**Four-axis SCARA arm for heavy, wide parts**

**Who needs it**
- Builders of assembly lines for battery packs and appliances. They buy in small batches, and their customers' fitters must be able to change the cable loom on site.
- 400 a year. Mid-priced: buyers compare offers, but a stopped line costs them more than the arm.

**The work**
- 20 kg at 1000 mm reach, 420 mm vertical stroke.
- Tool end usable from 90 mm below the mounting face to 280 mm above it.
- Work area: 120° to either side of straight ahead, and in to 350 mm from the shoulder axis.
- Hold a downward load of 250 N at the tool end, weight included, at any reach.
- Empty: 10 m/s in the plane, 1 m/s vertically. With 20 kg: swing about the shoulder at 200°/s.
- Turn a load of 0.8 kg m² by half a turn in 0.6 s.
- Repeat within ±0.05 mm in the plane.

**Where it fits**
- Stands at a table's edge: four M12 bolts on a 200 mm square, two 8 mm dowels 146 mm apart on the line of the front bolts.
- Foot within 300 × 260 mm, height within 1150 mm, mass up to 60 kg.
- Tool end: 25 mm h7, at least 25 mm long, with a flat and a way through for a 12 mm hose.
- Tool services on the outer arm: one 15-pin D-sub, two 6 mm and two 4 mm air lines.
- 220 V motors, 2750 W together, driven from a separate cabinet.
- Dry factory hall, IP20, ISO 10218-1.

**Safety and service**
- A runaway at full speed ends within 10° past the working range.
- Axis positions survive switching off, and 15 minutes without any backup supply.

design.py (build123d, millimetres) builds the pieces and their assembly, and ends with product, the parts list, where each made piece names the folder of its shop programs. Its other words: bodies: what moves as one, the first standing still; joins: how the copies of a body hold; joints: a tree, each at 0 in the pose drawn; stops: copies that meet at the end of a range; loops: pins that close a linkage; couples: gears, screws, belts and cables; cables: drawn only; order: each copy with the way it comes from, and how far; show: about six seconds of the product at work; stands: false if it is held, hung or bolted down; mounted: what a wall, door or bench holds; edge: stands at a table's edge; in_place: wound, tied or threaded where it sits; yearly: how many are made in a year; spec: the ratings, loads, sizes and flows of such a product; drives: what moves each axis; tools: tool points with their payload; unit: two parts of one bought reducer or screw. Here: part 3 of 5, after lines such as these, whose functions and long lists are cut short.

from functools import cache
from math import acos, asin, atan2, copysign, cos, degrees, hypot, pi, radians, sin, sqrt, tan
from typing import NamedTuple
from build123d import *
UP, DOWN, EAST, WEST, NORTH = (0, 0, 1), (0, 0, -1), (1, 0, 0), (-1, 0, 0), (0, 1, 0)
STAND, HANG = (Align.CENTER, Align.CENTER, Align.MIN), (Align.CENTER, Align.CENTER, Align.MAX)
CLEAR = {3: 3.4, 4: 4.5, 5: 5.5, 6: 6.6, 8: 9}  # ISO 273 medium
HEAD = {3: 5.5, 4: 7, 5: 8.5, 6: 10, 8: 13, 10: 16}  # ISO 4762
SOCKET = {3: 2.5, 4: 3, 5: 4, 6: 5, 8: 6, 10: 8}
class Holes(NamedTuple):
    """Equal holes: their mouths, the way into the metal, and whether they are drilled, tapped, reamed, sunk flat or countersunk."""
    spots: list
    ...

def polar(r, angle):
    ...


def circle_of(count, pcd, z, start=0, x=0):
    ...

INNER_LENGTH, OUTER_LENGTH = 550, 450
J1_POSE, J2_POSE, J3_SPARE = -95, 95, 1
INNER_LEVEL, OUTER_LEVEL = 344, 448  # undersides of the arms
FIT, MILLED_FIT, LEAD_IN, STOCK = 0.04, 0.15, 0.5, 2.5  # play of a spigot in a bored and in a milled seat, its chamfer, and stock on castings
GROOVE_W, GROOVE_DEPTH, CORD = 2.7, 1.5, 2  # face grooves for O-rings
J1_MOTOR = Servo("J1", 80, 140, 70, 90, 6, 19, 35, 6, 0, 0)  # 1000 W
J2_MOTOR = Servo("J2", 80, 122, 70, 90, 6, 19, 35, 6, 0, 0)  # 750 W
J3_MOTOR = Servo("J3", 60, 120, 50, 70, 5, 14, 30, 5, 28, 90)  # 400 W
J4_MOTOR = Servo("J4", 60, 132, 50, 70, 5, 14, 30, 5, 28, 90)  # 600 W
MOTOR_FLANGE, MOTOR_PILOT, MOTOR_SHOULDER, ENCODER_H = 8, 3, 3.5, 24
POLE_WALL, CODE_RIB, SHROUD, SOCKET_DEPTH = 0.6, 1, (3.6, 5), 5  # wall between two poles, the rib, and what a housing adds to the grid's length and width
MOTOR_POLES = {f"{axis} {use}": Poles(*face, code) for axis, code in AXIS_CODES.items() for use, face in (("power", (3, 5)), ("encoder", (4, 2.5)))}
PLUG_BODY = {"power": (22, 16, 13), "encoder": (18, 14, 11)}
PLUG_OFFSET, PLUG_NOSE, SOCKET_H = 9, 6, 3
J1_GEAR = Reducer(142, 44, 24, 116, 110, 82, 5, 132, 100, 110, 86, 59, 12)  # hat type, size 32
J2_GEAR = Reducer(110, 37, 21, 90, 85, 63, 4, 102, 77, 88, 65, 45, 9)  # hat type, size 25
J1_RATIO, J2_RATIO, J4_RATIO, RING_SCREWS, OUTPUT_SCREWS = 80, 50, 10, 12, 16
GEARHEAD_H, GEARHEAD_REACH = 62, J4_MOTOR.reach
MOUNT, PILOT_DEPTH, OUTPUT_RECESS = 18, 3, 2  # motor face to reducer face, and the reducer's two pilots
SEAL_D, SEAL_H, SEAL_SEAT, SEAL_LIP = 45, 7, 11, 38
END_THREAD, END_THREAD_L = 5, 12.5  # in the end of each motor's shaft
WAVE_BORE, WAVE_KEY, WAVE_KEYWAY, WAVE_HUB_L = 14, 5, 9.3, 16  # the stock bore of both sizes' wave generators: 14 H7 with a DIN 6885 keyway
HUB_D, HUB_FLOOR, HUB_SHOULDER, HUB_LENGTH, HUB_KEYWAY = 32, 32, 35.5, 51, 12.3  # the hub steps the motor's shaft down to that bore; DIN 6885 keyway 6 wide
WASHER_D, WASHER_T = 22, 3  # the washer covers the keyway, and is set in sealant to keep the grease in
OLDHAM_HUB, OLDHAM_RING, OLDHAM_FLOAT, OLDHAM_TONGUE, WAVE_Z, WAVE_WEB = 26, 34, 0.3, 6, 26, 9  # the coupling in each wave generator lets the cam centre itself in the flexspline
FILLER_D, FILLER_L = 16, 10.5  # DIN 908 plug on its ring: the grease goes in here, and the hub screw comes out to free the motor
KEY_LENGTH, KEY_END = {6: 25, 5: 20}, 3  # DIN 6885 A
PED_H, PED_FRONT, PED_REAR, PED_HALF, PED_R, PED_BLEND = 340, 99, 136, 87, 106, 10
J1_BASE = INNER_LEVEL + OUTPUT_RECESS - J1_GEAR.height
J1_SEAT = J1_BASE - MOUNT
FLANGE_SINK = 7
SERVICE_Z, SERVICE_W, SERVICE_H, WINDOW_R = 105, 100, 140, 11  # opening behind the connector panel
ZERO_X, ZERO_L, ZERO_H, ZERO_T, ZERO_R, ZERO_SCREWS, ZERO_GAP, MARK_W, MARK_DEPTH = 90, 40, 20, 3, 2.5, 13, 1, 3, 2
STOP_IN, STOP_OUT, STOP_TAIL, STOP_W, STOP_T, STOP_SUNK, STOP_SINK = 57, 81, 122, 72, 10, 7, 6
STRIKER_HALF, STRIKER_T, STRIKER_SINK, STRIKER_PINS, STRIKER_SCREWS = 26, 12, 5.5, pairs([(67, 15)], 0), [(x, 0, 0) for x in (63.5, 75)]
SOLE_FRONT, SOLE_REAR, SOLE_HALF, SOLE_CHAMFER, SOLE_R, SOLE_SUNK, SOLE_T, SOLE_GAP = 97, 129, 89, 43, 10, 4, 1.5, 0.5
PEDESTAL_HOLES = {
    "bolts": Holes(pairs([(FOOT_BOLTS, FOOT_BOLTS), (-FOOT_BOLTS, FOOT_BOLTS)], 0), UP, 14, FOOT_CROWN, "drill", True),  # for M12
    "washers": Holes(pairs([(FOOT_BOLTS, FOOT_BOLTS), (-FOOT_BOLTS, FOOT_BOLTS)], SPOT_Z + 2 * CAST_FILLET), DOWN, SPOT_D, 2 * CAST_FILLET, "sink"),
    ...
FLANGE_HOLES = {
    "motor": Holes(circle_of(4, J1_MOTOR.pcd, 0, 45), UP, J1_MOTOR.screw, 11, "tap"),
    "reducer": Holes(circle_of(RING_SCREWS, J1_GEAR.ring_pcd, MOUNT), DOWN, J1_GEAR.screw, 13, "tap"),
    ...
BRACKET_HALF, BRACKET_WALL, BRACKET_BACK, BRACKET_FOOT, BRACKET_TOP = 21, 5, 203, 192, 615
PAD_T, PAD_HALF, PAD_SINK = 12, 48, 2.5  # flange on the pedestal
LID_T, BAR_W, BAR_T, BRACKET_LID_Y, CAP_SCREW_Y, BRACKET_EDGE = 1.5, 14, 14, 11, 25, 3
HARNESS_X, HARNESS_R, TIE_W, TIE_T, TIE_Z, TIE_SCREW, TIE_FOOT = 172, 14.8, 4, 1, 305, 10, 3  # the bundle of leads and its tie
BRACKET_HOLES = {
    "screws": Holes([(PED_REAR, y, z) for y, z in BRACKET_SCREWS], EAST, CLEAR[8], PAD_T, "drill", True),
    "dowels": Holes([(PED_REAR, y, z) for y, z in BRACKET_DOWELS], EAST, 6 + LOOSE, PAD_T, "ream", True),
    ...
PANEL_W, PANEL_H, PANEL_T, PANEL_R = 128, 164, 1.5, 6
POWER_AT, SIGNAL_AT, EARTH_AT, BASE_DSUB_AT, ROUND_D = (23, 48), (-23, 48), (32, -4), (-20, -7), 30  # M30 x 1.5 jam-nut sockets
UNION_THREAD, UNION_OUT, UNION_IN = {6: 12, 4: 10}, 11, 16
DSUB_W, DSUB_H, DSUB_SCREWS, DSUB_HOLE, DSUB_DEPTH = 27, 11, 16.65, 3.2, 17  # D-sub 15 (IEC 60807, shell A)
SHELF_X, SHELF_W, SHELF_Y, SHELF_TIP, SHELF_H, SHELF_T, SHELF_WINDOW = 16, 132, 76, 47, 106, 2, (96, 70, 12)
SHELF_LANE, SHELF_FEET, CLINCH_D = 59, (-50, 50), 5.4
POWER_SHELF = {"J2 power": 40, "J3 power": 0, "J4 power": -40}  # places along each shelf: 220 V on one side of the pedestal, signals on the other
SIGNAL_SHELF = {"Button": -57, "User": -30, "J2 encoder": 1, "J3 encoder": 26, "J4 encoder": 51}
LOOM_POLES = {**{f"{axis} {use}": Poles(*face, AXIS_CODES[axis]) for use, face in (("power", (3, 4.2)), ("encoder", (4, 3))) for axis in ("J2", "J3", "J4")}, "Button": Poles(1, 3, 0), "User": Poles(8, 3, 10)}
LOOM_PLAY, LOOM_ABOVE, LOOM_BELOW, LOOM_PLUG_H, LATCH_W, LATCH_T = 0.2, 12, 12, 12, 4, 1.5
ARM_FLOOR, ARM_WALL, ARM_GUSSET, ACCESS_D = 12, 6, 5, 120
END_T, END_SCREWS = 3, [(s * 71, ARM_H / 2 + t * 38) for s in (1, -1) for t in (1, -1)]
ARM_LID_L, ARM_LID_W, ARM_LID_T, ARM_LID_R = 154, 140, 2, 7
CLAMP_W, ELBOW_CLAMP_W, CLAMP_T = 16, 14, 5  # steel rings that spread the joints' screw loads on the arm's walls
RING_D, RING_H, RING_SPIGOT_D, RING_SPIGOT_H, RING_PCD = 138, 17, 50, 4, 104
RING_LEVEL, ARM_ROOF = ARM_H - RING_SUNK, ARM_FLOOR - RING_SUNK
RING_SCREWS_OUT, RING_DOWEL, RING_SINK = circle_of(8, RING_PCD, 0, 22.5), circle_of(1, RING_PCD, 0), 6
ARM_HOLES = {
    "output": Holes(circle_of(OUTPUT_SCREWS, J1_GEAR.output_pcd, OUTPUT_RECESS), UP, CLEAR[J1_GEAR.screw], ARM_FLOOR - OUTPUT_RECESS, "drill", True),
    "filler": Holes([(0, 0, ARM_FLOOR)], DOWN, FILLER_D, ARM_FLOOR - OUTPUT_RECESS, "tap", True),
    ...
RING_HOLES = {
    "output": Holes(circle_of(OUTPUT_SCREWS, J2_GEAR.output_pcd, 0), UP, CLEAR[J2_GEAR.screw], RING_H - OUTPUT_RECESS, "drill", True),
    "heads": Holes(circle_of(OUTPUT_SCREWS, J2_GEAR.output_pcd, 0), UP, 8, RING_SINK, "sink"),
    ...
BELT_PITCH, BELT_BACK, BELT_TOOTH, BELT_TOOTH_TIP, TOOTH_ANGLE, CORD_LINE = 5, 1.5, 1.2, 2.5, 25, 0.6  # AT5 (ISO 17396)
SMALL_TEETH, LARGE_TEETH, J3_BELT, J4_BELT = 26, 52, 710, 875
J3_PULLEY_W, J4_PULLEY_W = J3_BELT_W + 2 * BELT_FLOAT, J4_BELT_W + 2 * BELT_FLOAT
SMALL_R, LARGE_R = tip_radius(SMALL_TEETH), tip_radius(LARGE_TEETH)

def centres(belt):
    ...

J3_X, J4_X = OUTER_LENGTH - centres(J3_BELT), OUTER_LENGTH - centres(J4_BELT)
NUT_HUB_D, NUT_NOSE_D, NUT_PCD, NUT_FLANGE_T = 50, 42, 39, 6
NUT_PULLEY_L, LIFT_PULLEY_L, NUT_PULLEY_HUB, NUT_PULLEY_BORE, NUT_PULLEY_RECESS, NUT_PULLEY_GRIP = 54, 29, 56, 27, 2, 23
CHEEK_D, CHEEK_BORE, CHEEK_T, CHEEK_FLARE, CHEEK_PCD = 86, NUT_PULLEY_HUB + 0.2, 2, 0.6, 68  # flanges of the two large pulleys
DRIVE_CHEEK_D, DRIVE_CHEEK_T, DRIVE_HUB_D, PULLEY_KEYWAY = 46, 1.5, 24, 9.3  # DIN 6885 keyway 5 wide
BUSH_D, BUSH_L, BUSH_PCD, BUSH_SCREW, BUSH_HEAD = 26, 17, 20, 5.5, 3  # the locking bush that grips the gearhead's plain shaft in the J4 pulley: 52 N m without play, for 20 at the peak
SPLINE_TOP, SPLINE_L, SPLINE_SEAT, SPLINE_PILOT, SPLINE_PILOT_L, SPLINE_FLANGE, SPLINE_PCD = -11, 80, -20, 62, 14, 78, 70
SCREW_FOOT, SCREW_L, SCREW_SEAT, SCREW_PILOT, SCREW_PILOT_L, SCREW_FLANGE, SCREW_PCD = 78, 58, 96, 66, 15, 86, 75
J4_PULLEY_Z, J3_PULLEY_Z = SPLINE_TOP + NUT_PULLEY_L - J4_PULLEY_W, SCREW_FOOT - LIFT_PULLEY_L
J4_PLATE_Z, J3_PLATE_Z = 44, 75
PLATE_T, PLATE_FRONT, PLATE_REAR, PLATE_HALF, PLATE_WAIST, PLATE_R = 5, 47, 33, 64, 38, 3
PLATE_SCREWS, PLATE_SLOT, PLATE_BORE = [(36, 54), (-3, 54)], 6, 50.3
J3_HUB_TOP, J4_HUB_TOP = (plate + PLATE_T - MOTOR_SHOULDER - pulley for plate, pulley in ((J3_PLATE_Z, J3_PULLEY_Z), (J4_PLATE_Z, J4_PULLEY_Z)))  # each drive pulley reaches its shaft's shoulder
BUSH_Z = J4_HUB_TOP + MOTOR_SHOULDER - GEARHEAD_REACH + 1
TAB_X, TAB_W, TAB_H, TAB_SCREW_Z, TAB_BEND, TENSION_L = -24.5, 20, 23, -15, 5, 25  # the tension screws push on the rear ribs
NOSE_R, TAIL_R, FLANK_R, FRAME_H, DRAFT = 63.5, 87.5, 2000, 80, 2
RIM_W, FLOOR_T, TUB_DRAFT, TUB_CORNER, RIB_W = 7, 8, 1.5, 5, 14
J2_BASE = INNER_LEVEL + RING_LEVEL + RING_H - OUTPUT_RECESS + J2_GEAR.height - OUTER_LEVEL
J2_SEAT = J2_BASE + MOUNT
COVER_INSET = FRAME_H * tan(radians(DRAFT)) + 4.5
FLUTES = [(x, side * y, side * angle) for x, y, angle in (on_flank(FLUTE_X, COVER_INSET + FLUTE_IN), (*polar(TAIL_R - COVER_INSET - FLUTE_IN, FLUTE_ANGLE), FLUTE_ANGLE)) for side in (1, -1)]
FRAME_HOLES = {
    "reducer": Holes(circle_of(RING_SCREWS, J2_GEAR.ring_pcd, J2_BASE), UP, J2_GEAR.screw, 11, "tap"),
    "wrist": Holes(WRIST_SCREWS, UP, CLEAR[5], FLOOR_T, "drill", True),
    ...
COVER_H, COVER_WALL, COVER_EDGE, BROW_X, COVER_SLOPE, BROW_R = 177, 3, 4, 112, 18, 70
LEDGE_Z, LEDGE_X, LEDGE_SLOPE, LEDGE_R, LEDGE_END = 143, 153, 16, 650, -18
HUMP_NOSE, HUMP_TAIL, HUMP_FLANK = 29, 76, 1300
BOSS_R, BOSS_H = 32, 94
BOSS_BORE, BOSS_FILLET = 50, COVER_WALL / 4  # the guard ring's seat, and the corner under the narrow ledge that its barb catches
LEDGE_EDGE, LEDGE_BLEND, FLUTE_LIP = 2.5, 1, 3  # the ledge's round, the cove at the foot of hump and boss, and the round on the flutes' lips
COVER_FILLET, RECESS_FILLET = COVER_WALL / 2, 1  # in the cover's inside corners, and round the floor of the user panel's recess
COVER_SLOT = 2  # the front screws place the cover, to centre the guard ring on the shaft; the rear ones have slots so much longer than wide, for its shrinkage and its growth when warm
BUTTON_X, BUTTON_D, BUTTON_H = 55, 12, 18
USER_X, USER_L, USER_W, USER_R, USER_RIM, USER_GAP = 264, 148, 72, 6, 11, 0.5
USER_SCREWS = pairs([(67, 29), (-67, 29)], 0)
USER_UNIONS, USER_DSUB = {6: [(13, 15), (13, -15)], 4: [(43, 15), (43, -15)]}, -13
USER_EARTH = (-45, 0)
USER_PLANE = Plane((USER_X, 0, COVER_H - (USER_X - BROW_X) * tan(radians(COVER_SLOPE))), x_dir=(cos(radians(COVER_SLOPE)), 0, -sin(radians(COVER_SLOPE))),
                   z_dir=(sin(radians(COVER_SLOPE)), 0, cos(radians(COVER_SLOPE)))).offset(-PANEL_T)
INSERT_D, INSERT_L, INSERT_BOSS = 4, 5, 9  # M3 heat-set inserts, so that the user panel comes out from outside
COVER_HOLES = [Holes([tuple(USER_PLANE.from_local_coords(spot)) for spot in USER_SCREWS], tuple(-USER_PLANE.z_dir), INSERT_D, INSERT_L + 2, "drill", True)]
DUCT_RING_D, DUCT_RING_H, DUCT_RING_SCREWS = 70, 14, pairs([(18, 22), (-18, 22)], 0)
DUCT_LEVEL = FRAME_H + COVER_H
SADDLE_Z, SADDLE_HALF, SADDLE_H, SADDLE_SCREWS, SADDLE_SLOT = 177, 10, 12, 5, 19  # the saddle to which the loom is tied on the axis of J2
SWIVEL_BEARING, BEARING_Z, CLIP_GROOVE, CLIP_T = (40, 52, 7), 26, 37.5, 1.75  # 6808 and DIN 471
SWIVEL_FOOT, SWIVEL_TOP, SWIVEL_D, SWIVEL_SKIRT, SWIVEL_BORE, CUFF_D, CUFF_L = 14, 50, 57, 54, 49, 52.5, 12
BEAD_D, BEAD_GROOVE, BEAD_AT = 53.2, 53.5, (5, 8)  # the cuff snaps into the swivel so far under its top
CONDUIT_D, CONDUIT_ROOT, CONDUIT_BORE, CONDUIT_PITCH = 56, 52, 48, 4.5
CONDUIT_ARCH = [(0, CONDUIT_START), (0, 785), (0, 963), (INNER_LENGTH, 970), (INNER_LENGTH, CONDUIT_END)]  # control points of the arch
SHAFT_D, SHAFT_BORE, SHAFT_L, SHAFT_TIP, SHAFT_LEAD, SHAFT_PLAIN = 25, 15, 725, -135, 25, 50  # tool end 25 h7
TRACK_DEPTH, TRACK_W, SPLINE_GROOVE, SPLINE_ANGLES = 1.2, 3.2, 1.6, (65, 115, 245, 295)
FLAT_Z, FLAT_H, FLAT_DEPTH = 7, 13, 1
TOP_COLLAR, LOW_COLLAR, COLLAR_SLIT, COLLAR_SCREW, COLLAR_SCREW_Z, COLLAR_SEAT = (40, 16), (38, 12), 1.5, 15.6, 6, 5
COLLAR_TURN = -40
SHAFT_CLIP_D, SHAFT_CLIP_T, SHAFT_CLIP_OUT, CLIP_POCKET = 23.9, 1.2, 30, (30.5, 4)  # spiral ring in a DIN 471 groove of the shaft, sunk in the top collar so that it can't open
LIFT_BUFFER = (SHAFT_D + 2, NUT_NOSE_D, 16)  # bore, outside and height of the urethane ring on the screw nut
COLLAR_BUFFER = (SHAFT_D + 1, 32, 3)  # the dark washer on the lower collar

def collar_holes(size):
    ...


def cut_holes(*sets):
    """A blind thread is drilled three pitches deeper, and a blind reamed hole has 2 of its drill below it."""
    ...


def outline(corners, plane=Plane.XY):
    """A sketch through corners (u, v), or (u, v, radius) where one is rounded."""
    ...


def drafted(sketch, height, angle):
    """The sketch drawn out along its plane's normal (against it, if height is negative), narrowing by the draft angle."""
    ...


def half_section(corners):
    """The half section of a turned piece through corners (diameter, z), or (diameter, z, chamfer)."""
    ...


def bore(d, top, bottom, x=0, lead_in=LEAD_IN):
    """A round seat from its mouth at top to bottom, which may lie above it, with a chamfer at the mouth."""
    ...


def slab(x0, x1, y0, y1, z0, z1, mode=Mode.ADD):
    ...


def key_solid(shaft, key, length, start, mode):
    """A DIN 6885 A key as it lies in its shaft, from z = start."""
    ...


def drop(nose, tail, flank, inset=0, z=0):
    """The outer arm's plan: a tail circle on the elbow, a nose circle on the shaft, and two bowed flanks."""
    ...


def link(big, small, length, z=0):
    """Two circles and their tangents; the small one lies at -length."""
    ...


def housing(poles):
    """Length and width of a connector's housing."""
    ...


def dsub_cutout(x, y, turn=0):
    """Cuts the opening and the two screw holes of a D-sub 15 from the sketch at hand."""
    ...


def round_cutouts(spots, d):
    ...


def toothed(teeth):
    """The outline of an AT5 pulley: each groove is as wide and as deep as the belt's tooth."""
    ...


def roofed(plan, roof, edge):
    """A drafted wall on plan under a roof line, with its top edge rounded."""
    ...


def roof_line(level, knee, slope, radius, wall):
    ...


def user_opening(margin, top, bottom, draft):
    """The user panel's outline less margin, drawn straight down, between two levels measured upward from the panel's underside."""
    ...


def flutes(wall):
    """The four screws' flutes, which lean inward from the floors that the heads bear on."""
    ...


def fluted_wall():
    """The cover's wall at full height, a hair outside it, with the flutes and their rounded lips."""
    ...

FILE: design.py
@cache
def cover_form(wall):
    """The cover as a solid: its outside, or with a wall the room in it."""
    skirt, edge = drop(NOSE_R, TAIL_R, FLANK_R, COVER_INSET + wall), max(COVER_EDGE - wall, COVER_FILLET)
    brow = roof_line(COVER_H, BROW_X, COVER_SLOPE, BROW_R, wall)
    with BuildPart() as tail:
        add(roofed(skirt, brow, edge))
        split(bisect_by=Plane.YZ.offset(LEDGE_END - wall), keep=Keep.BOTTOM)
    with BuildPart() as crest:
        with Locations((OUTER_LENGTH, 0)):
            Cone(BOSS_R - wall, BOSS_R - wall - (BOSS_H - wall) * tan(radians(DRAFT)), BOSS_H - wall, align=STAND)
        if wall:
            fillet(crest.edges().sort_by(Axis.Z)[-1], BOSS_FILLET)
        add(roofed(drop(HUMP_NOSE, HUMP_TAIL, HUMP_FLANK, wall), brow, edge))
    with BuildPart() as form:
        add(roofed(skirt, roof_line(LEDGE_Z, LEDGE_X, LEDGE_SLOPE, LEDGE_R, wall), max(LEDGE_EDGE - wall, COVER_FILLET)))
        add(crest.part)
        if not wall:
            fillet(form.edges(Select.NEW), LEDGE_BLEND)
        add(tail.part)
        if wall:
            add(flutes(wall), mode=Mode.SUBTRACT)
            fillet(form.edges(Select.NEW).filter_by(lambda e: e.center().Z > COVER_WALL), COVER_FILLET)
        else:
            add(fluted_wall(), mode=Mode.INTERSECT)
        recess = user_opening(-USER_GAP - 1 - wall, 10, -wall, 2)
        add(recess.fillet(RECESS_FILLET, recess.faces().sort_by(Axis(USER_PLANE.origin, USER_PLANE.z_dir))[0].edges()), mode=Mode.SUBTRACT)
        if wall:
            fillet(form.edges(Select.NEW), COVER_FILLET)
            with BuildPart(mode=Mode.SUBTRACT):  # bosses for the user panel's inserts
                with Locations(*[USER_PLANE.from_local_coords((x, y, -wall - 1)) for x, y, _ in USER_SCREWS]):
                    Cone(INSERT_BOSS / 2 - 6 * tan(radians(DRAFT)), INSERT_BOSS / 2 + 6 * tan(radians(DRAFT)), 12)
                split(bisect_by=USER_PLANE.offset(-INSERT_L - 1), keep=Keep.TOP)
    return form.part


def cover_openings():
    """What the mould's cavity half leaves open: the shaft, the conduit, the button, the user panel and the four screws."""
    lean = tan(radians(DRAFT))
    with BuildPart() as openings:
        add(user_opening(USER_RIM, 5, -COVER_WALL - 1, 2))
        for x, y, z, d in [(OUTER_LENGTH, 0, BOSS_H, BOSS_BORE), (0, 0, COVER_H, DUCT_RING_D + 2 * COVER_SLOT), (BUTTON_X, 0, COVER_H, BUTTON_D + 0.3), *[(x, y, COVER_WALL, CLEAR[4]) for x, y, _ in FLUTES[:2]]]:
            with Locations((x, y, z - COVER_WALL - 1)):
                Cone(d / 2 - lean, d / 2 + (COVER_WALL + 1) * lean, COVER_WALL + 2, align=STAND)
        for x, y, _ in FLUTES[2:]:
            with BuildSketch(Plane((x, y, COVER_WALL + 1)), mode=Mode.PRIVATE) as slot:
                SlotCenterToCenter(COVER_SLOT, CLEAR[4] + 2 * (COVER_WALL + 1) * lean)
            add(drafted(slot.sketch, -COVER_WALL - 2, DRAFT))
    return openings.part


def make_cover():
    with BuildPart() as cover:
        add(cover_form(0))
        add(cover_form(COVER_WALL), mode=Mode.SUBTRACT)
        add(cover_openings(), mode=Mode.SUBTRACT)
        cut_holes(*COVER_HOLES)
    return cover.part


def make_user_panel():
    with BuildPart() as panel:
        with BuildSketch():
            RectangleRounded(USER_L, USER_W, USER_R)
            round_cutouts(USER_SCREWS, CLEAR[3])
            for tube, spots in USER_UNIONS.items():
                round_cutouts(spots, UNION_THREAD[tube] + 0.5)
            round_cutouts([USER_EARTH], 5)
            dsub_cutout(USER_DSUB, 0, 90)
        extrude(amount=PANEL_T)
    return panel.part


def collar_section(size):
    d, h = size
    wide, deep = CLIP_POCKET
    return [(SHAFT_D, 0, 0.3), (d, 0, LEAD_IN), (d, h, LEAD_IN), *([(wide, h, 0.3), (wide, h - deep), (SHAFT_D, h - deep)] if size == TOP_COLLAR else [(SHAFT_D, h, 0.3)])]


def collar(size):
    with BuildPart() as ring:
        revolve(half_section(collar_section(size)), Axis.Z)
        slab(0, size[0], -COLLAR_SLIT / 2, COLLAR_SLIT / 2, 0, size[1], Mode.SUBTRACT)
        cut_holes(*collar_holes(size))
    return ring.part


def make_top_collar():
    return collar(TOP_COLLAR)


def make_lower_collar():
    return collar(LOW_COLLAR)


def buffer_ring(inside, outside, high):
    with BuildPart() as ring:
        Cylinder(outside / 2, high, align=STAND)
        Cylinder(inside / 2, high, align=STAND, mode=Mode.SUBTRACT)
    return ring.part


def make_lift_buffer():
    return buffer_ring(*LIFT_BUFFER)


def make_collar_buffer():
    return buffer_ring(*COLLAR_BUFFER)


# ================================================================ bought parts
def turned(corners):
    with BuildPart() as part:
        revolve(half_section(corners), Axis.Z)
    return part.part


def hexagon(across, z0, z1, mode=Mode.ADD):
    with BuildSketch(Plane.XY.offset(z0), mode=Mode.PRIVATE) as sketch:
        RegularPolygon(across / 2, 6, major_radius=False)
    extrude(sketch.sketch, z1 - z0, mode=mode)


def shank(d, length):
    return [(d, 0), (d, -length, min(0.12 * d, 0.6)), (0, -length)]


@cache
def make_cap_screw(d, length):
    with BuildPart() as screw:
        revolve(half_section([(0, d), (HEAD[d], d, d / 10), (HEAD[d], 0), *shank(d, length)]), Axis.Z)
        hexagon(SOCKET[d], 0.45 * d, d, Mode.SUBTRACT)
    return screw.part


@cache
def make_button_screw(d, length):
    head, high = 1.9 * d, 0.55 * d
    with BuildPart() as screw:
        revolve(half_section([(0, high), (0.8 * d, high), (0.9 * head, 0.4 * high), (head, 0.15 * high), (head, 0), *shank(d, length)]), Axis.Z)
        hexagon(SOCKET[d] - 0.5, 0.4 * high, high, Mode.SUBTRACT)
    return screw.part


def make_countersunk_screw(d, length):
    with BuildPart() as screw:
        revolve(half_section([(0, 0), (2.24 * d, 0), (d, -0.62 * d), *shank(d, length)[1:]]), Axis.Z)
        hexagon(SOCKET[d] - 0.5, -0.4 * d, 0, Mode.SUBTRACT)
    return screw.part


def make_hex_screw(d, length):
    with BuildPart() as screw:
        revolve(half_section([(0, 0), *shank(d, length)]), Axis.Z)
        hexagon(1.6 * d, 0, 0.7 * d)
    return screw.part


@cache
def make_nut(d, across, high):
    with BuildPart() as nut:
        hexagon(across, 0, high)
        Cylinder(d / 2, high, align=STAND, mode=Mode.SUBTRACT)
    return nut.part


@cache
def make_washer(inner, outer, high):
    return turned([(inner, 0), (outer, 0), (outer, high), (inner, high)])


def make_dowel(d, length):
    return turned([(0, 0), (d, 0, d / 10), (d, length, d / 10), (0, length)])


def make_o_ring(inner):
    with BuildPart() as ring:
        Torus((inner + CORD) / 2, CORD / 2)
    return ring.part


def make_shaft_seal():
    return turned([(SEAL_D, 0), (SEAL_D, SEAL_H, 0.4), (SEAL_D - 3, SEAL_H), (SEAL_D - 3, 1.5), (HUB_D + 4, 1.5), (HUB_D + 3, SEAL_H - 1), (HUB_D + 1, SEAL_H - 1), (HUB_D, SEAL_H - 2), (HUB_D, SEAL_H - 3), (HUB_D + 2, 0)])


def make_clinch_nut():
    return turned([(4, -0.9), (CLINCH_D, -0.9), (CLINCH_D, 0), (7.9, 0), (7.9, 2), (4, 2)])


def make_insert():
    return turned([(3, -INSERT_L), (INSERT_D, -INSERT_L), (INSERT_D, 0), (3, 0)])


def small_pulley(width, top):
    """A stock pulley with two flared flanges, and a hub that is bored for the shaft."""
    flare = [(BUSH_D + 4, 0), (2 * SMALL_R, 0), (DRIVE_CHEEK_D, CHEEK_FLARE), (DRIVE_CHEEK_D, DRIVE_CHEEK_T), (BUSH_D + 4, DRIVE_CHEEK_T)]
    with BuildPart() as pulley:
        extrude(toothed(SMALL_TEETH), width)
        Cylinder(DRIVE_HUB_D / 2, top, align=STAND)
        for face, way in ((0, -1), (width, 1)):
            revolve(half_section([(d, face + way * z) for d, z in flare]), Axis.Z)
        bore(J3_MOTOR.shaft + FIT / 2, top, 0, lead_in=0.3)
    return pulley.part


def make_drive_pulley():
    with BuildPart() as pulley:
        add(small_pulley(J3_PULLEY_W, J3_HUB_TOP))
        slab(0, PULLEY_KEYWAY, -J3_MOTOR.key / 2, J3_MOTOR.key / 2, 0, J3_HUB_TOP, Mode.SUBTRACT)
    return pulley.part


def make_gearhead_pulley():
    with BuildPart() as pulley:
        add(small_pulley(J4_PULLEY_W, J4_HUB_TOP))
        bore(BUSH_D, 0, BUSH_Z + BUSH_L)
    return pulley.part

def make_locking_bush():
    """Its two slit cones and the four screws that draw them together are drawn as one"""
    heads = circle_of(4, BUSH_PCD, 0, 45)
    with BuildPart() as bush:
        revolve(half_section([(J4_MOTOR.shaft, 0), (BUSH_D, 0), (BUSH_D, BUSH_L, LEAD_IN), (J4_MOTOR.shaft, BUSH_L, LEAD_IN)]), Axis.Z)
        slab(0, BUSH_D, -0.5, 0.5, 0, BUSH_L, Mode.SUBTRACT)
        with Locations(*heads):
            Cylinder(BUSH_SCREW / 2, BUSH_HEAD, align=HANG)
        with BuildSketch(Plane.XY.offset(-BUSH_HEAD)):
            with Locations(*heads):
                RegularPolygon(SOCKET[3] / 2, 6, major_radius=False)
        extrude(amount=BUSH_HEAD / 2, mode=Mode.SUBTRACT)
    return bush.part


def end_thread(motor):
    return Holes([(0, 0, -motor.reach)], UP, END_THREAD, END_THREAD_L)


def motor_key(motor):
    return motor.shaft, motor.key, KEY_LENGTH[motor.key], KEY_END - motor.reach


@cache
def make_key(shaft, key, length, start):
    with BuildPart() as piece:
        key_solid(shaft, key, length, start, Mode.ADD)
    return piece.part


def motor_outline(motor, z, inset=0):
    """The square body, with its corners hollowed for the flange screws."""
    room = HEAD[motor.screw] + 2
    with BuildSketch(Plane.XY.offset(z)) as sketch:
        Rectangle(motor.frame - 2 * inset, motor.frame - 2 * inset)
        with PolarLocations(motor.pcd / 2 + room, 4, 45):
            RectangleRounded(3 * room, 2 * room, room - 0.1, mode=Mode.SUBTRACT)
    return sketch.sketch


def socket_plane(motor, use):
    """The face of a motor's power or encoder socket; its x is the way that the lead leaves."""
    y, z = (PLUG_OFFSET, motor.length - ENCODER_H / 2) if use == "encoder" else (-PLUG_OFFSET, motor.length - ENCODER_H - 14)
    return Plane((motor.frame / 2 + SOCKET_H, y, z), x_dir=(0, sin(radians(motor.lead)), cos(radians(motor.lead))), z_dir=EAST)


def pole_face(poles, plane=Plane.XY, grip=0):
    """The cells and the coding groove of a socket, or with grip the towers and the rib of its plug."""
    with BuildSketch(plane) as sketch:
        with GridLocations(poles.grid, poles.grid, poles.columns, 2):
            Rectangle(poles.grid - POLE_WALL + grip, poles.grid - POLE_WALL + grip)
        with Locations((poles.code, poles.grid + CODE_RIB)):
            Rectangle(CODE_RIB + grip, CODE_RIB + grip)
    return sketch.sketch


def motor_socket(motor, use):
    face, poles = socket_plane(motor, use), MOTOR_POLES[f"{motor.axis} {use}"]
    with Locations(face):
        Box(*housing(poles), SOCKET_H + 4, align=HANG)
    extrude(pole_face(poles, face), SOCKET_DEPTH, dir=WEST, mode=Mode.SUBTRACT)


def make_plug(axis, use):
    long, wide, high = PLUG_BODY[use]
    with BuildPart() as plug:
        Box(long, wide, high, align=STAND)
        fillet(plug.edges().filter_by(Axis.X).group_by(Axis.Z)[-1], 1.5)
        with Locations(Plane.YZ * Pos(0, high / 2)):
            Cylinder(high / 2 - 1, long / 2 + PLUG_NOSE, align=STAND)
        extrude(pole_face(MOTOR_POLES[f"{axis} {use}"], grip=FIT), SOCKET_DEPTH - 0.2, dir=DOWN)
    return plug.part


def stator_end(motor):
    return motor.length - ENCODER_H - motor.brake


def make_motor_stator(motor):
    end, journal = stator_end(motor), motor.shaft + 3 + FIT
    with BuildPart() as stator:
        Box(motor.frame, motor.frame, MOTOR_FLANGE, align=STAND)
        chamfer(stator.edges().filter_by(Axis.Z), motor.frame / 20)
        extrude(motor_outline(motor, MOTOR_FLANGE), end - MOTOR_FLANGE)
        revolve(half_section([(0, 0), (motor.pilot - FIT, 0), (motor.pilot - FIT, -MOTOR_PILOT, LEAD_IN), (0, -MOTOR_PILOT)]), Axis.Z)
        revolve(half_section([(0, -MOTOR_PILOT), (journal, -MOTOR_PILOT), (journal, 12), (0.55 * motor.frame + 1, 12), (0.55 * motor.frame + 1, end - 8), (journal, end - 8), (journal, end), (0, end)]), Axis.Z, mode=Mode.SUBTRACT)
        cut_holes(Holes(circle_of(4, motor.pcd, 0, 45), UP, CLEAR[motor.screw], MOTOR_FLANGE))
        if not motor.brake:
            motor_socket(motor, "power")
    return stator.part


def make_motor_brake(motor):
    start = stator_end(motor)
    with BuildPart() as brake:
        extrude(motor_outline(motor, start), motor.brake)
        revolve(half_section([(0, start), (0.7 * motor.frame, start), (0.7 * motor.frame, start + 7), (12, start + 7), (12, start + motor.brake), (0, start + motor.brake)]), Axis.Z, mode=Mode.SUBTRACT)
        motor_socket(motor, "power")
    return brake.part


def make_motor_encoder(motor):
    start = motor.length - ENCODER_H
    with BuildPart() as encoder:
        extrude(motor_outline(motor, start, 2), ENCODER_H)
        chamfer(encoder.edges().group_by(Axis.Z)[-1], 1)
        with Locations((0, 0, start)):
            Cylinder(19, 14, align=STAND, mode=Mode.SUBTRACT)
        motor_socket(motor, "encoder")
    return encoder.part


def make_motor_rotor(motor):
    """Shaft, magnets, the brake's disc and the encoder's code disc."""
    end, journal, tail = stator_end(motor), motor.shaft + 3, motor.length - ENCODER_H + 6
    disc = [(10, end + 3), (0.7 * motor.frame - 2, end + 3), (0.7 * motor.frame - 2, end + 6.9), (10, end + 6.9)] if motor.brake else []
    with BuildPart() as rotor:
        revolve(half_section([(0, -motor.reach), (motor.shaft, -motor.reach, LEAD_IN), (motor.shaft, -MOTOR_SHOULDER), (journal, -MOTOR_SHOULDER), (journal, 12.1), (0.55 * motor.frame, 12.1), (0.55 * motor.frame, end - 8.1),
                              (journal, end - 8.1), (journal, end), (10, end), *disc, (10, tail), (34, tail), (34, tail + 2), (0, tail + 2)]), Axis.Z)
        key_solid(*motor_key(motor), Mode.SUBTRACT)
        cut_holes(end_thread(motor))
    return rotor.part


def roller_track(gear, play):
    """The square track of the crossed rollers, on its corner."""
    middle, half = gear.ring / 2 + 2, gear.ring / 5 + play
    return half_section([(gear.race - 2 * half, middle), (gear.race, middle - half), (gear.race + 2 * half, middle), (gear.race, middle + half)])


def make_flexspline(gear):
    """The thin hat, with the bearing's outer ring on its brim."""
    brim, tube = gear.back_seal - 6, gear.gear - FIT
    with BuildPart() as hat:
        revolve(half_section([(brim, 0), (gear.d - FIT, 0, LEAD_IN), (gear.d - FIT, gear.ring, LEAD_IN), (gear.race + 1, gear.ring), (gear.race + 1, 3), (tube, 3), (tube, gear.height - 2), (tube - 2, gear.height - 2), (tube - 2, 2), (brim, 2)]), Axis.Z)
        revolve(roller_track(gear, 0), Axis.Z, mode=Mode.SUBTRACT)
        cut_holes(Holes(circle_of(RING_SCREWS, gear.ring_pcd, 0), UP, CLEAR[gear.screw], gear.ring))
    return hat.part


def make_crossed_rollers(gear):
    with BuildPart() as rollers:
        revolve(roller_track(gear, 0), Axis.Z)
    return rollers.part


def output_threads(gear):
    return Holes(circle_of(OUTPUT_SCREWS, gear.output_pcd, gear.height), DOWN, gear.screw, 12)


def make_circular_spline(gear):
    """The toothed ring, with the bearing's inner ring under it."""
    with BuildPart() as ring:
        revolve(half_section([(gear.gear + 3, 4), (gear.race - 1, 4), (gear.race - 1, gear.ring), (gear.output - FIT, gear.ring), (gear.output - FIT, gear.height, LEAD_IN), (gear.gear, gear.height), (gear.gear, gear.ring), (gear.gear + 3, gear.ring)]), Axis.Z)
        revolve(roller_track(gear, FIT), Axis.Z, mode=Mode.SUBTRACT)
        cut_holes(output_threads(gear))
    return ring.part


WAVE_HUB_Z = MOTOR_SHOULDER + HUB_SHOULDER - MOUNT


def oldham_bar(turn, reach, play, mode):
    """A pair of the coupling's tongues, or with play the slots that they slide in."""
    with Locations(Pos(0, 0, WAVE_Z) * Rot(Z=turn)):
        Box(2 * reach, OLDHAM_TONGUE + play, WAVE_WEB / 2 + play, align=STAND, mode=mode)


def make_oldham_hub():
    with BuildPart() as hub:
        with Locations((0, 0, WAVE_HUB_Z)):
            Cylinder(OLDHAM_HUB / 2, WAVE_HUB_L, align=STAND)
        oldham_bar(0, OLDHAM_RING / 2 - 2 * OLDHAM_FLOAT, 0, Mode.ADD)
        bore(WAVE_BORE, WAVE_HUB_Z, WAVE_HUB_Z + WAVE_HUB_L)
        slab(0, WAVE_KEYWAY, -WAVE_KEY / 2, WAVE_KEY / 2, WAVE_HUB_Z, WAVE_HUB_Z + WAVE_HUB_L, Mode.SUBTRACT)
    return hub.part


def make_oldham_ring():
    with BuildPart() as ring:
        with Locations((0, 0, WAVE_Z)):
            Cylinder(OLDHAM_RING / 2, WAVE_WEB, align=STAND)
        oldham_bar(90, OLDHAM_RING / 2 + 2, 0, Mode.ADD)
        oldham_bar(0, OLDHAM_RING / 2, FIT / 2, Mode.SUBTRACT)
        bore(OLDHAM_HUB + 2 * OLDHAM_FLOAT, WAVE_Z, WAVE_Z + WAVE_WEB, lead_in=0)
    return ring.part


def make_wave_generator(gear):
    """The cam and its flexible bearing as one ring, without the clip that keeps the coupling in it"""
    outside, top, room = gear.gear - 2 - 2 * FIT, gear.height - 2, OLDHAM_RING + 2 * OLDHAM_FLOAT
    foot, inner, outer = top - gear.cam_w, gear.cam + 3, outside - 3
    with BuildPart() as wave:
        revolve(half_section([(room, WAVE_Z), (gear.cam, WAVE_Z), (gear.cam, top), (room, top)]), Axis.Z)
        revolve(half_section([(gear.cam, foot), (inner, foot), (inner, foot + 1), (outer, foot + 1), (outer, foot), (outside, foot, LEAD_IN),
                              (outside, top, LEAD_IN), (outer, top), (outer, top - 1), (inner, top - 1), (inner, top), (gear.cam, top)]), Axis.Z)
        oldham_bar(90, OLDHAM_RING / 2 + 2 + OLDHAM_FLOAT, FIT / 2, Mode.SUBTRACT)
    return wave.part


GEARHEAD_THREADS = [Holes(circle_of(4, J4_MOTOR.pcd, z, 45), way, 5, 11) for z, way in ((0, UP), (GEARHEAD_H, DOWN))]


def make_gearhead_case():
    frame, pilot, seat = J4_MOTOR.frame, J4_MOTOR.pilot, GEARHEAD_H - MOTOR_SHOULDER
    with BuildPart() as case:
        with Locations((0, 0, 0), (0, 0, GEARHEAD_H - 12)):
            Box(frame, frame, 12, align=STAND)
        chamfer(case.edges().filter_by(Axis.Z), 3)
        revolve(half_section([(0, -MOTOR_PILOT), (pilot - FIT, -MOTOR_PILOT, LEAD_IN), (pilot - FIT, 0), (frame - 2, 0), (frame - 2, GEARHEAD_H), (0, GEARHEAD_H)]), Axis.Z)
        revolve(half_section([(0, -MOTOR_PILOT), (17 + FIT, -MOTOR_PILOT), (17 + FIT, 12), (47, 12), (47, 30), (30 + FIT, 30), (30 + FIT, 52), (26, 52), (26, seat), (pilot, seat), (pilot, GEARHEAD_H), (0, GEARHEAD_H)]), Axis.Z, mode=Mode.SUBTRACT)
        cut_holes(*GEARHEAD_THREADS)
    return case.part


def make_gearhead_carrier():
    with BuildPart() as carrier:
        revolve(half_section([(0, -GEARHEAD_REACH), (J4_MOTOR.shaft, -GEARHEAD_REACH, LEAD_IN), (J4_MOTOR.shaft, -MOTOR_SHOULDER), (17, -MOTOR_SHOULDER), (17, 12.1), (46, 12.1), (46, 29.9), (9, 29.9), (9, 17), (0, 17)]), Axis.Z)
    return carrier.part


def make_gearhead_sun():
    with BuildPart() as sun:
        revolve(half_section([(0, 18), (8, 18), (8, 30.1), (30, 30.1), (30, 51.9), (25, 51.9), (25, 57), (J4_MOTOR.shaft, 57), (J4_MOTOR.shaft, 31.5), (0, 31.5)]), Axis.Z)
        slab(0, PULLEY_KEYWAY, -J4_MOTOR.key / 2, J4_MOTOR.key / 2, 32, 57, Mode.SUBTRACT)
    return sun.part


def make_belt(length, width):
    span = centres(length)
    lean = degrees(asin((LARGE_R - SMALL_R) / span))
    with BuildPart() as belt:
        with BuildSketch():
            add(link(LARGE_R + BELT_BACK, SMALL_R + BELT_BACK, span))
            add(link(LARGE_R, SMALL_R, span), mode=Mode.SUBTRACT)
            for side in (1, -1):  # the teeth that lie in the pulleys are left out
                with Locations(Rot(Z=side * lean)), Locations(*[(-run, side * LARGE_R) for run in range(15, int(span) - 10, BELT_PITCH)]):
                    Trapezoid(BELT_TOOTH_TIP + 4 * BELT_TOOTH * tan(radians(TOOTH_ANGLE)), 2 * BELT_TOOTH, 90 - TOOTH_ANGLE, rotation=90 + 90 * side)
        extrude(amount=width)
    return belt.part


NUT_THREADS, BALL_ROWS, NUT_HUB_L = Holes(circle_of(6, NUT_PCD, 0), UP, 5, 10), (8, 18), 23


def ball_rows(radius, mode):
    with Locations(*[(0, 0, z) for z in BALL_ROWS]):
        Torus(NUT_HUB_D / 2, radius, mode=mode)


def make_ball_nut(length, splined):
    """A nut of the screw and spline unit, from its pulley face, with the two ball rows of its bearing."""
    with BuildPart() as nut:
        revolve(half_section([(SHAFT_D + FIT, 0), (NUT_HUB_D - FIT, 0, LEAD_IN), (NUT_HUB_D - FIT, NUT_HUB_L), (NUT_NOSE_D, NUT_HUB_L), (NUT_NOSE_D, length, LEAD_IN), (SHAFT_D + FIT, length)]), Axis.Z)
        ball_rows(2, Mode.ADD)
        if splined:
            with Locations(*[(*polar(SHAFT_D / 2 + 0.4, angle), 5) for angle in SPLINE_ANGLES]):
                Cylinder(SPLINE_GROOVE - FIT, length - 10, align=STAND)
        cut_holes(NUT_THREADS)
    return nut.part


def make_nut_ring(pilot, pilot_z, flange, flange_z, pcd, screw):
    with BuildPart() as ring:
        for d, (z0, z1) in ((pilot - FIT, pilot_z), (flange, (flange_z, flange_z + NUT_FLANGE_T))):
            with Locations((0, 0, z0)):
                Cylinder(d / 2, z1 - z0, align=STAND)
        Cylinder(NUT_HUB_D / 2 + 0.5, 2 * NUT_HUB_L, align=STAND, mode=Mode.SUBTRACT)
        ball_rows(2 + FIT, Mode.SUBTRACT)
        cut_holes(Holes(circle_of(6, pcd, flange_z, 30), UP, CLEAR[screw], NUT_FLANGE_T))
    return ring.part


def make_shaft():
    """The hollow shaft: a two-start ball track, four spline grooves, a plain tool end with a flat, and a ring groove at the top."""
    r, pitch = SHAFT_D / 2, SHAFT_LEAD / 2
    with BuildSketch(Plane.XZ) as section:
        Polygon((r - TRACK_DEPTH, 0), (r + TRACK_DEPTH, -TRACK_W), (r + TRACK_DEPTH, TRACK_W), align=None)  # the gothic arch is drawn as a vee
    track = Solid.sweep(section.face(), Wire([Edge.make_helix(SHAFT_LEAD, pitch, r)]), is_frenet=True)
    with BuildPart() as tube:
        Cylinder(r, SHAFT_PLAIN, align=STAND, rotation=(0, 0, SPLINE_ANGLES[0]))
        Cylinder(SHAFT_BORE / 2, SHAFT_PLAIN, align=STAND, mode=Mode.SUBTRACT)
        with Locations(*[polar(r + 0.4, angle) for angle in SPLINE_ANGLES]):
            Cylinder(SPLINE_GROOVE, SHAFT_PLAIN, align=STAND, mode=Mode.SUBTRACT)
    with BuildPart() as turn:
        add(tube.part)
        split(bisect_by=Plane.XY.offset(pitch), keep=Keep.BOTTOM)
        add([track.moved(Pos(0, 0, z) * Rot(Z=start)) for start in (0, 180) for z in (-pitch, 0, pitch)], mode=Mode.SUBTRACT)
    with BuildPart() as tip:
        add(tube.part)
        revolve(half_section([(SHAFT_D - 2 * LEAD_IN, 0), (SHAFT_D + 2 * LEAD_IN, 0), (SHAFT_D + 2 * LEAD_IN, 2 * LEAD_IN)]), Axis.Z, mode=Mode.SUBTRACT)
        slab(r - FLAT_DEPTH, r, -r, r, FLAT_Z, FLAT_Z + FLAT_H, Mode.SUBTRACT)
        add(turn.part.moved(Pos(0, 0, SHAFT_PLAIN)))
    with BuildPart() as head:
        add(turn.part)
        seat = pitch - CLIP_POCKET[1]
        revolve(half_section([(SHAFT_CLIP_D, seat), (SHAFT_D + 1, seat), (SHAFT_D + 1, seat + SHAFT_CLIP_T + 0.1), (SHAFT_CLIP_D, seat + SHAFT_CLIP_T + 0.1)]), Axis.Z, mode=Mode.SUBTRACT)
    walls = turn.faces().sort_by(Axis.Z)[1:-1]
    lifts = [Pos(0, 0, SHAFT_PLAIN + k * pitch) for k in range(1, round((SHAFT_L - SHAFT_PLAIN) / pitch))]
    return Solid(Shell([*tip.faces().sort_by(Axis.Z)[:-1], *[wall.moved(lift) for lift in lifts[:-1] for wall in walls], *[face.moved(lifts[-1]) for face in head.faces().sort_by(Axis.Z)[1:]]]))


@cache
def make_bearing_ring(outer):
    small, large, width = SWIVEL_BEARING
    middle, play = (small + large) / 2, 0 if outer else FIT
    with BuildPart() as ring:
        inside, outside = (middle + 2, large) if outer else (small, middle - 2)
        revolve(half_section([(inside, 0, 0.3), (outside, 0, 0.3), (outside, width, 0.3), (inside, width, 0.3)]), Axis.Z)
        with Locations((0, 0, width / 2)):
            Torus(middle / 2, 1.8 + play, mode=Mode.ADD if outer else Mode.SUBTRACT)
    return ring.part


@cache
def make_circlip(groove, outside, thick):
    with BuildPart() as clip:
        with BuildSketch():
            Circle(outside / 2)
            Circle(groove / 2, mode=Mode.SUBTRACT)
            Rectangle(groove, 4, align=(Align.MIN, Align.CENTER), mode=Mode.SUBTRACT)
        extrude(amount=thick)
    return clip.part


@cache
def conduit_path():
    return Edge.make_bezier(*[Vector(x, 0, z) for x, z in CONDUIT_ARCH])


def make_conduit():
    """Corrugated hose with a plain cuff at each end, along the arch between the two swivels."""
    path = conduit_path()
    count = 2 * round(path.length / CONDUIT_PITCH)
    planes = [Plane(path @ (k / count), x_dir=NORTH, z_dir=path % (k / count)) for k in range(count + 1)]
    first, last = planes[0], planes[-1]
    plain = CUFF_D - 0.1
    cuff = [(0, plain), (BEAD_AT[0], plain), (BEAD_AT[0] + 0.2, BEAD_D), (BEAD_AT[1] - 0.1, plain), (CUFF_L, plain)]
    ribs = [(plane, CONDUIT_D if k % 2 else CONDUIT_ROOT) for k, plane in enumerate(planes)][1:-1]
    outside = [*[(first.offset(-sunk), d) for sunk, d in reversed(cuff)], *ribs, *[(last.offset(sunk), d) for sunk, d in cuff]]
    inside = [(plane, CONDUIT_BORE) for plane in (first.offset(-CUFF_L), *planes[:-4:8], last, last.offset(CUFF_L))]
    skins = [[Wire.make_circle(d / 2, plane) for plane, d in rings] for rings in (outside, inside)]
    walls = [face for rings in skins for face in Solid.make_loft(rings, ruled=True).faces() if len(face.edges()) > 1]
    return Solid(Shell([*walls, *[Face(skins[0][end], [skins[1][end]]) for end in (0, -1)]]))


@cache
def make_union(tube):
    thread = UNION_THREAD[tube]
    with BuildPart() as union:
        hexagon(thread + 2, 0, 4)
        revolve(half_section([(0, UNION_OUT), (tube + 6, UNION_OUT), (tube + 6, UNION_OUT - 1), (tube + 3, UNION_OUT - 1), (tube + 3, 4), (thread, 4), (thread, -11), (tube + 3, -11), (tube + 3, -UNION_IN), (0, -UNION_IN)]), Axis.Z)
        Cylinder(tube / 2 + 0.1, 3 * UNION_IN, mode=Mode.SUBTRACT)
    return union.part


ROUND_DEPTH, BUTTON_DEPTH, BUTTON_PLUG_H = 20, 22, 8
HOOD, HOOD_NECK, HOOD_EAR = (40, 15, 32), 26, 5  # side-entry hood of a D-sub 15, its width between the locking screws, and the ears that they clamp


def make_round_socket(pins):
    with BuildPart() as socket:
        revolve(half_section([(0, 4), (22, 4), (22, 18), (27, 18, 0.8), (27, 3), (38, 3, 0.8), (38, 0), (ROUND_D, 0), (ROUND_D, -10), (27, -10), (27, -ROUND_DEPTH), (0, -ROUND_DEPTH)]), Axis.Z)
        slab(9.5, 12, -1, 1, 4, 18)
        with Locations(*circle_of(pins - pins // 3, 15, 4, 15), *circle_of(pins // 3, 7.5, 4)):
            Cylinder(0.7, 8, align=STAND)
    return socket.part


DSUB_THREADS, HOOD_THREADS = (Holes([(s * DSUB_SCREWS, 0, z) for s in (1, -1)], way, 3, 5) for z, way in ((0, DOWN), (-DSUB_DEPTH, UP)))


def make_dsub():
    with BuildPart() as socket:
        with Locations((0, 0, 0), (0, 0, 5 - DSUB_DEPTH)):
            Box(2 * DSUB_SCREWS + 6, DSUB_H + 1.5, 5, align=HANG)
        Box(DSUB_W, DSUB_H + 1.5, DSUB_DEPTH, align=HANG)
        extrude(outline([(-11.5, -4, 2), (11.5, -4, 2), (12.8, 4, 2), (-12.8, 4, 2)]), 6, dir=UP)
        slab(2 - DSUB_W / 2, DSUB_W / 2 - 2, -3.5, 3.5, -DSUB_DEPTH, 5 - DSUB_DEPTH, Mode.SUBTRACT)
        cut_holes(DSUB_THREADS, HOOD_THREADS, Holes([(2.8 * (k - 7) / 2, 1.4 * (-1) ** k, 6) for k in range(15)], DOWN, 1.1, 4))
    return socket.part


def make_button():
    with BuildPart() as button:
        revolve(half_section([(0, BUTTON_H), (12, BUTTON_H, 3), (12, 6), (15, 6, 1), (15, 0), (BUTTON_D, 0), (BUTTON_D, -12), (10, -12), (10, -BUTTON_DEPTH), (0, -BUTTON_DEPTH)]), Axis.Z)
        slab(-3, 3, -2, 2, -BUTTON_DEPTH, 5 - BUTTON_DEPTH, Mode.SUBTRACT)
    return button.part


def make_button_plug():
    with BuildPart() as plug:
        Box(8, 6, BUTTON_PLUG_H, align=HANG)
        Box(6 + FIT, 4 + FIT, 4.8, align=STAND)
    return plug.part


def make_user_plug():
    """A D-sub plug whose lead leaves at the side."""
    long, wide, high = HOOD
    with BuildPart() as plug:
        Box(HOOD_NECK, wide, high, align=HANG)
        chamfer(plug.edges().filter_by(Axis.Y).group_by(Axis.Z)[0], 4)
        Box(long, wide, HOOD_EAR, align=HANG)
        Box(DSUB_W - 4 + FIT, 7 + FIT, 4.8, align=STAND)
        cut_holes(Holes(DSUB_THREADS.spots, DOWN, CLEAR[3], HOOD_EAR))
    return plug.part


def make_loom_socket(name):
    """A housing for crimp contacts. Its flange rests on the shelf, and two barbs catch under it."""
    long, wide = housing(LOOM_POLES[name])
    with BuildPart() as socket:
        slab(-long / 2, long / 2, -wide / 2, wide / 2, -LOOM_BELOW, LOOM_ABOVE)
        Box(long + 1, wide + 4, 2, align=STAND)
        barbs = [(wide / 2 + 0.6, -SHELF_T - 0.1), (wide / 2, -SHELF_T - 3)]
        extrude(outline([*barbs, *[(-y, z) for y, z in reversed(barbs)]], Plane.YZ), 3, both=True)
        extrude(pole_face(LOOM_POLES[name], Plane.XY.offset(-LOOM_BELOW)), LOOM_BELOW + 2, dir=UP, mode=Mode.SUBTRACT)
    return socket.part


def make_loom_plug(name):
    """Its latch faces the middle of the pedestal, where a finger reaches it."""
    long, wide = housing(LOOM_POLES[name])
    with BuildPart() as plug:
        Box(long, wide, LOOM_PLUG_H, align=HANG)
        extrude(pole_face(LOOM_POLES[name], grip=FIT), SOCKET_DEPTH, dir=UP)
        latch = [(0, -4), (1, -4), (1, -LOOM_PLUG_H), (1 + LATCH_T, -LOOM_PLUG_H), (1 + LATCH_T, SOCKET_DEPTH), (1, SOCKET_DEPTH), (1, -2), (0, -2)]
        extrude(outline([(-wide / 2 - y, z) for y, z in latch], Plane.YZ), LATCH_W / 2, both=True)
    return plug.part


def make_screw_lock():
    with BuildPart() as lock:
        hexagon(5, 0, 4.5)
        revolve(half_section([(0, 0), *shank(3, 6)]), Axis.Z)
        cut_holes(Holes([(0, 0, 4.5)], DOWN, 2.8, 3.5))
    return lock.part


def make_filler_plug():
    with BuildPart() as plug:
        revolve(half_section([(0, 4.5), (21, 4.5, LEAD_IN), (21, 1.5), (20, 1.5), (20, 0), *shank(FILLER_D, FILLER_L)]), Axis.Z)
        hexagon(8, -3, 4.5, Mode.SUBTRACT)
    return plug.part


def make_stud():
    return turned([(0, 0), (5, 0), (5, 12, LEAD_IN), (0, 12)])


def make_bracket_tie():
    """A cable tie round the bundle, with the foot that is screwed to the bracket's wall."""
    wall = PED_REAR + PAD_T - HARNESS_X
    with BuildPart() as tie:
        Cylinder(HARNESS_R + TIE_T, TIE_W)
        slab(wall, 0, -5, 5, -TIE_W / 2, TIE_W / 2)
        Cylinder(HARNESS_R, TIE_W, mode=Mode.SUBTRACT)
        slab(wall, wall + TIE_FOOT, -5, 5, 0, TIE_SCREW + 5)
        cut_holes(Holes([(wall, 0, TIE_SCREW)], EAST, CLEAR[4], TIE_FOOT))
    return tie.part


def make_support_tie():
    """A cable tie round the bundle and through the saddle's slot."""
    with BuildPart() as tie:
        with BuildSketch():
            for out, mode in ((TIE_T, Mode.ADD), (0, Mode.SUBTRACT)):
                x, y, r = SADDLE_HALF + out, HARNESS_R - 2.5 + out / 2, HARNESS_R + out
                half = [polar(r, degrees(atan2(y, x) - acos(r / hypot(x, y)))), (x, y), (x, SADDLE_SLOT + out)]
                with BuildLine():
                    Polyline(*half, *[(-u, v) for u, v in reversed(half)])
                    ThreePointArc(half[0], (0, -r), (-half[0][0], half[0][1]))
                make_face(mode=mode)
        extrude(amount=TIE_W / 2, both=True)
    return tie.part


def make_earth_lug():
    with BuildPart() as lug:
        with BuildSketch():
            Circle(5)
            Rectangle(14, 5, align=(Align.MIN, Align.CENTER))
            Circle(2.65, mode=Mode.SUBTRACT)
        extrude(amount=1)
        slab(9, 14, -2.5, 2.5, 1, 5)
    return lug.part


# ================================================================ where everything stands
BASE, FLIP = Location(), Rot(X=180)
ARCH = Rot(Z=180 + J1_POSE)  # straight ahead is -x
INNER = ARCH * Pos(0, 0, INNER_LEVEL)
OUTER = INNER * Pos(INNER_LENGTH, 0, OUTER_LEVEL - INNER_LEVEL) * Rot(Z=J2_POSE)
QUILL = OUTER * Pos(OUTER_LENGTH, 0)
J1_FACE, J2_FACE = Pos(0, 0, J1_SEAT), OUTER * Pos(0, 0, J2_SEAT) * Rot(Z=180) * FLIP  # motor faces, z toward the reducer
J1_OUTPUT, J2_OUTPUT = ARCH * Pos(0, 0, J1_BASE), ARCH * Pos(INNER_LENGTH, 0, OUTER_LEVEL + J2_BASE) * FLIP
J1_HAT, J2_HAT = (face * Pos(0, 0, MOUNT) for face in (J1_FACE, J2_FACE))
HUBS = [face * Pos(0, 0, MOTOR_SHOULDER) for face in (J1_FACE, J2_FACE)]
ELBOW = INNER * Pos(INNER_LENGTH, 0, RING_LEVEL)
J3_PLATE, J4_PLATE = OUTER * Pos(J3_X, 0, J3_PLATE_Z), OUTER * Pos(J4_X, 0, J4_PLATE_Z)
GEARHEAD = J4_PLATE * Pos(0, 0, PLATE_T) * Rot(Z=90)
MOTORS = {"J1": (J1_MOTOR, J1_FACE * FLIP), "J2": (J2_MOTOR, J2_FACE * FLIP), "J3": (J3_MOTOR, J3_PLATE * Pos(0, 0, PLATE_T) * Rot(Z=90)), "J4": (J4_MOTOR, GEARHEAD * Pos(0, 0, GEARHEAD_H))}
J1_AT, J2_AT, J3_AT, J4_AT = (place for _, place in MOTORS.values())
J3_PULLEY, J4_PULLEY = (OUTER * Pos(x, 0, z) * Rot(Z=90) for x, z in ((J3_X, J3_PULLEY_Z), (J4_X, J4_PULLEY_Z)))
SCREW_NUT, SPLINE_NUT = QUILL * Pos(0, 0, SCREW_FOOT), QUILL * Pos(0, 0, SPLINE_TOP) * FLIP
LIFT_PULLEY, NUT_PULLEY = SCREW_NUT * FLIP, SPLINE_NUT * FLIP
CHEEKS = [place for pulley, length, width in ((LIFT_PULLEY, LIFT_PULLEY_L, J3_PULLEY_W), (NUT_PULLEY, NUT_PULLEY_L, J4_PULLEY_W)) for place in (pulley * Pos(0, 0, length), pulley * Pos(0, 0, length - width) * FLIP)]
BRIDGE, COVER = QUILL * Pos(0, 0, FRAME_H), OUTER * Pos(0, 0, FRAME_H)
DUCT_RING = OUTER * Pos(0, 0, DUCT_LEVEL - DUCT_RING_H)
FITTINGS = [Pos(0, 0, BRACKET_TOP), OUTER * Pos(0, 0, DUCT_LEVEL)]
PANEL, USER = Plane((PED_REAR, 0, SERVICE_Z), x_dir=NORTH, z_dir=EAST).location, COVER * USER_PLANE.location
DSUBS = [PANEL * Pos(*BASE_DSUB_AT), USER * Pos(USER_DSUB, 0) * Rot(Z=90)]
STOP_BLOCK = Pos(0, 0, PED_H - STOP_SUNK)
STRIKER, SADDLE = INNER * Pos(0, 0, -STRIKER_T), OUTER * Pos(0, 0, J2_SEAT + SADDLE_Z)
SHELVES = [Pos(SHELF_X, 0, SOLE_SUNK) * Rot(Z=turn) for turn in (0, 180)]
LOOM_SOCKETS = {name: shelf * Pos(x, SHELF_LANE, SHELF_H) for shelf, sockets in zip(SHELVES, (POWER_SHELF, SIGNAL_SHELF)) for name, x in sockets.items()}
LOOM_PLUGS = {name: socket * Pos(0, 0, -LOOM_BELOW) for name, socket in LOOM_SOCKETS.items()}
PLUGS = {f"{axis} {use}": place * socket_plane(motor, use).location for axis, (motor, place) in MOTORS.items() for use in PLUG_BODY}
BUTTON_AT = COVER * Pos(BUTTON_X, 0, COVER_H)
ZERO_PLATE = Plane((ZERO_X, ZERO_T - PED_HALF, PED_H - ZERO_H / 2), x_dir=EAST, z_dir=(0, -1, 0)).location
TOP_COLLAR_AT = QUILL * Pos(0, 0, SHAFT_TIP + SHAFT_L - TOP_COLLAR[1]) * Rot(Z=COLLAR_TURN)
LOW_COLLAR_AT = QUILL * Pos(0, 0, SPLINE_TOP - SPLINE_L - J3_SPARE - COLLAR_BUFFER[2] - LOW_COLLAR[1]) * Rot(Z=COLLAR_TURN)
WASHER_H, NUTS, NYLOCS = 1.6, {5: (8, 2.7), 10: (16, 5), 12: (18, 6), 30: (36, 5)}, {5: (8, 6.2)}  # across flats and height
LUGS = [PANEL * Pos(*EARTH_AT) * Rot(Y=180), OUTER * Pos(FRAME_HOLES["earth"].spots[0]) * Rot(Z=90), USER * Pos(*USER_EARTH) * Rot(Z=-90) * FLIP, PANEL * Pos(*EARTH_AT, -1) * FLIP]


def over(frame, holes, grip):
    """The places of screws for these holes, with so much between head and mouth."""
    way = Vector(holes.way)
    return [frame * Plane(Vector(spot) - way * grip, z_dir=-way).location for spot in holes.spots]


def on_panel(frame, spots, z):
    return [frame * Pos(spot[0], spot[1], z) for spot in spots]


def tension_grip(level):
    """How far a tension screw stands out of its tab when its tip meets the drafted rib."""
    rib = PLATE_SCREWS[1][0] - RIB_W / 2 - (FRAME_H + STOCK - level - TAB_SCREW_Z + 2) * tan(radians(TUB_DRAFT))
    return TENSION_L - (rib - TAB_X + PLATE_T)


CAP, BUTTON, SUNK, HEX, DOWEL = "ISO4762", "ISO7380", "ISO10642", "ISO4017", "ISO2338"
SCREWS = {
    "Motor screw": (CAP, 6, 16, over(J1_FACE, FLANGE_HOLES["motor"], MOTOR_FLANGE) + over(OUTER, FRAME_HOLES["motor"], MOTOR_FLANGE)),
    "Hub screw": (BUTTON, END_THREAD, 30, [hub * Pos(0, 0, HUB_SHOULDER + WAVE_HUB_L + WASHER_T) for hub in HUBS]),

    "J1 flange screw": (CAP, 6, 25, over(BASE, PEDESTAL_HOLES["flange"], MOUNT - FLANGE_SINK)),
    "J1 ring screw": (CAP, 5, 35, over(J1_FACE, FLANGE_HOLES["reducer"], J1_GEAR.ring)),
    "J1 output screw": (CAP, 5, 25, over(J1_OUTPUT, output_threads(J1_GEAR), ARM_FLOOR - OUTPUT_RECESS + CLAMP_T)),
    "Stop block screw": (CAP, 6, 12, over(BASE, PEDESTAL_HOLES["stop"], STOP_T - STOP_SINK)),
    "Sole screw": (BUTTON, 4, 8, over(BASE, PEDESTAL_HOLES["sole"], SOLE_T)),
    "Shelf screw": (BUTTON, 4, 8, [shelf * Pos(x, SHELF_LANE, -SOLE_T) * FLIP for shelf in SHELVES for x in SHELF_FEET]),
    "Zero plate screw": (SUNK, 3, 8, over(BASE, PEDESTAL_HOLES["zero"], ZERO_T)),
    "Bracket screw": (CAP, 8, 20, over(BASE, PEDESTAL_HOLES["bracket"], PAD_T - PAD_SINK)),
    "Bracket lid screw": (CAP, 4, 8, over(BASE, BRACKET_HOLES["upright"], LID_T) + over(BASE, BRACKET_HOLES["slope"], LID_T)),
    "Panel screw": (CAP, 4, 8, over(BASE, PEDESTAL_HOLES["panel"], PANEL_T)),
    "Tie screw": (BUTTON, 4, 10, [Plane((PED_REAR + PAD_T + TIE_FOOT, 0, TIE_Z + TIE_SCREW), z_dir=EAST).location]),
    "Earth screw": (CAP, 5, 12, [lug * Pos(0, 0, 1) for lug in (LUGS[3], LUGS[1])]),
    "Striker screw": (CAP, 5, 16, over(INNER, ARM_HOLES["striker"], STRIKER_T - STRIKER_SINK)),
    "J2 stop screw": (CAP, 10, 12, over(INNER, ARM_HOLES["stops"], 0)),
    "Arm lid screw": (CAP, 5, 10, over(INNER, ARM_HOLES["top lid"], ARM_LID_T) + over(INNER, ARM_HOLES["bottom lid"], ARM_LID_T)),
    "End plate screw": (CAP, 5, 12, over(INNER, ARM_HOLES["near end"], END_T) + over(INNER, ARM_HOLES["far end"], END_T)),
    "Elbow ring screw": (CAP, 6, 30, over(ELBOW, RING_HOLES["arm"], ARM_ROOF + CLAMP_T)),
    "J2 output screw": (CAP, 4, 16, over(J2_OUTPUT, output_threads(J2_GEAR), RING_H - OUTPUT_RECESS - RING_SINK)),
    "J2 ring screw": (CAP, 4, 30, over(OUTER, FRAME_HOLES["reducer"], J2_GEAR.ring)),
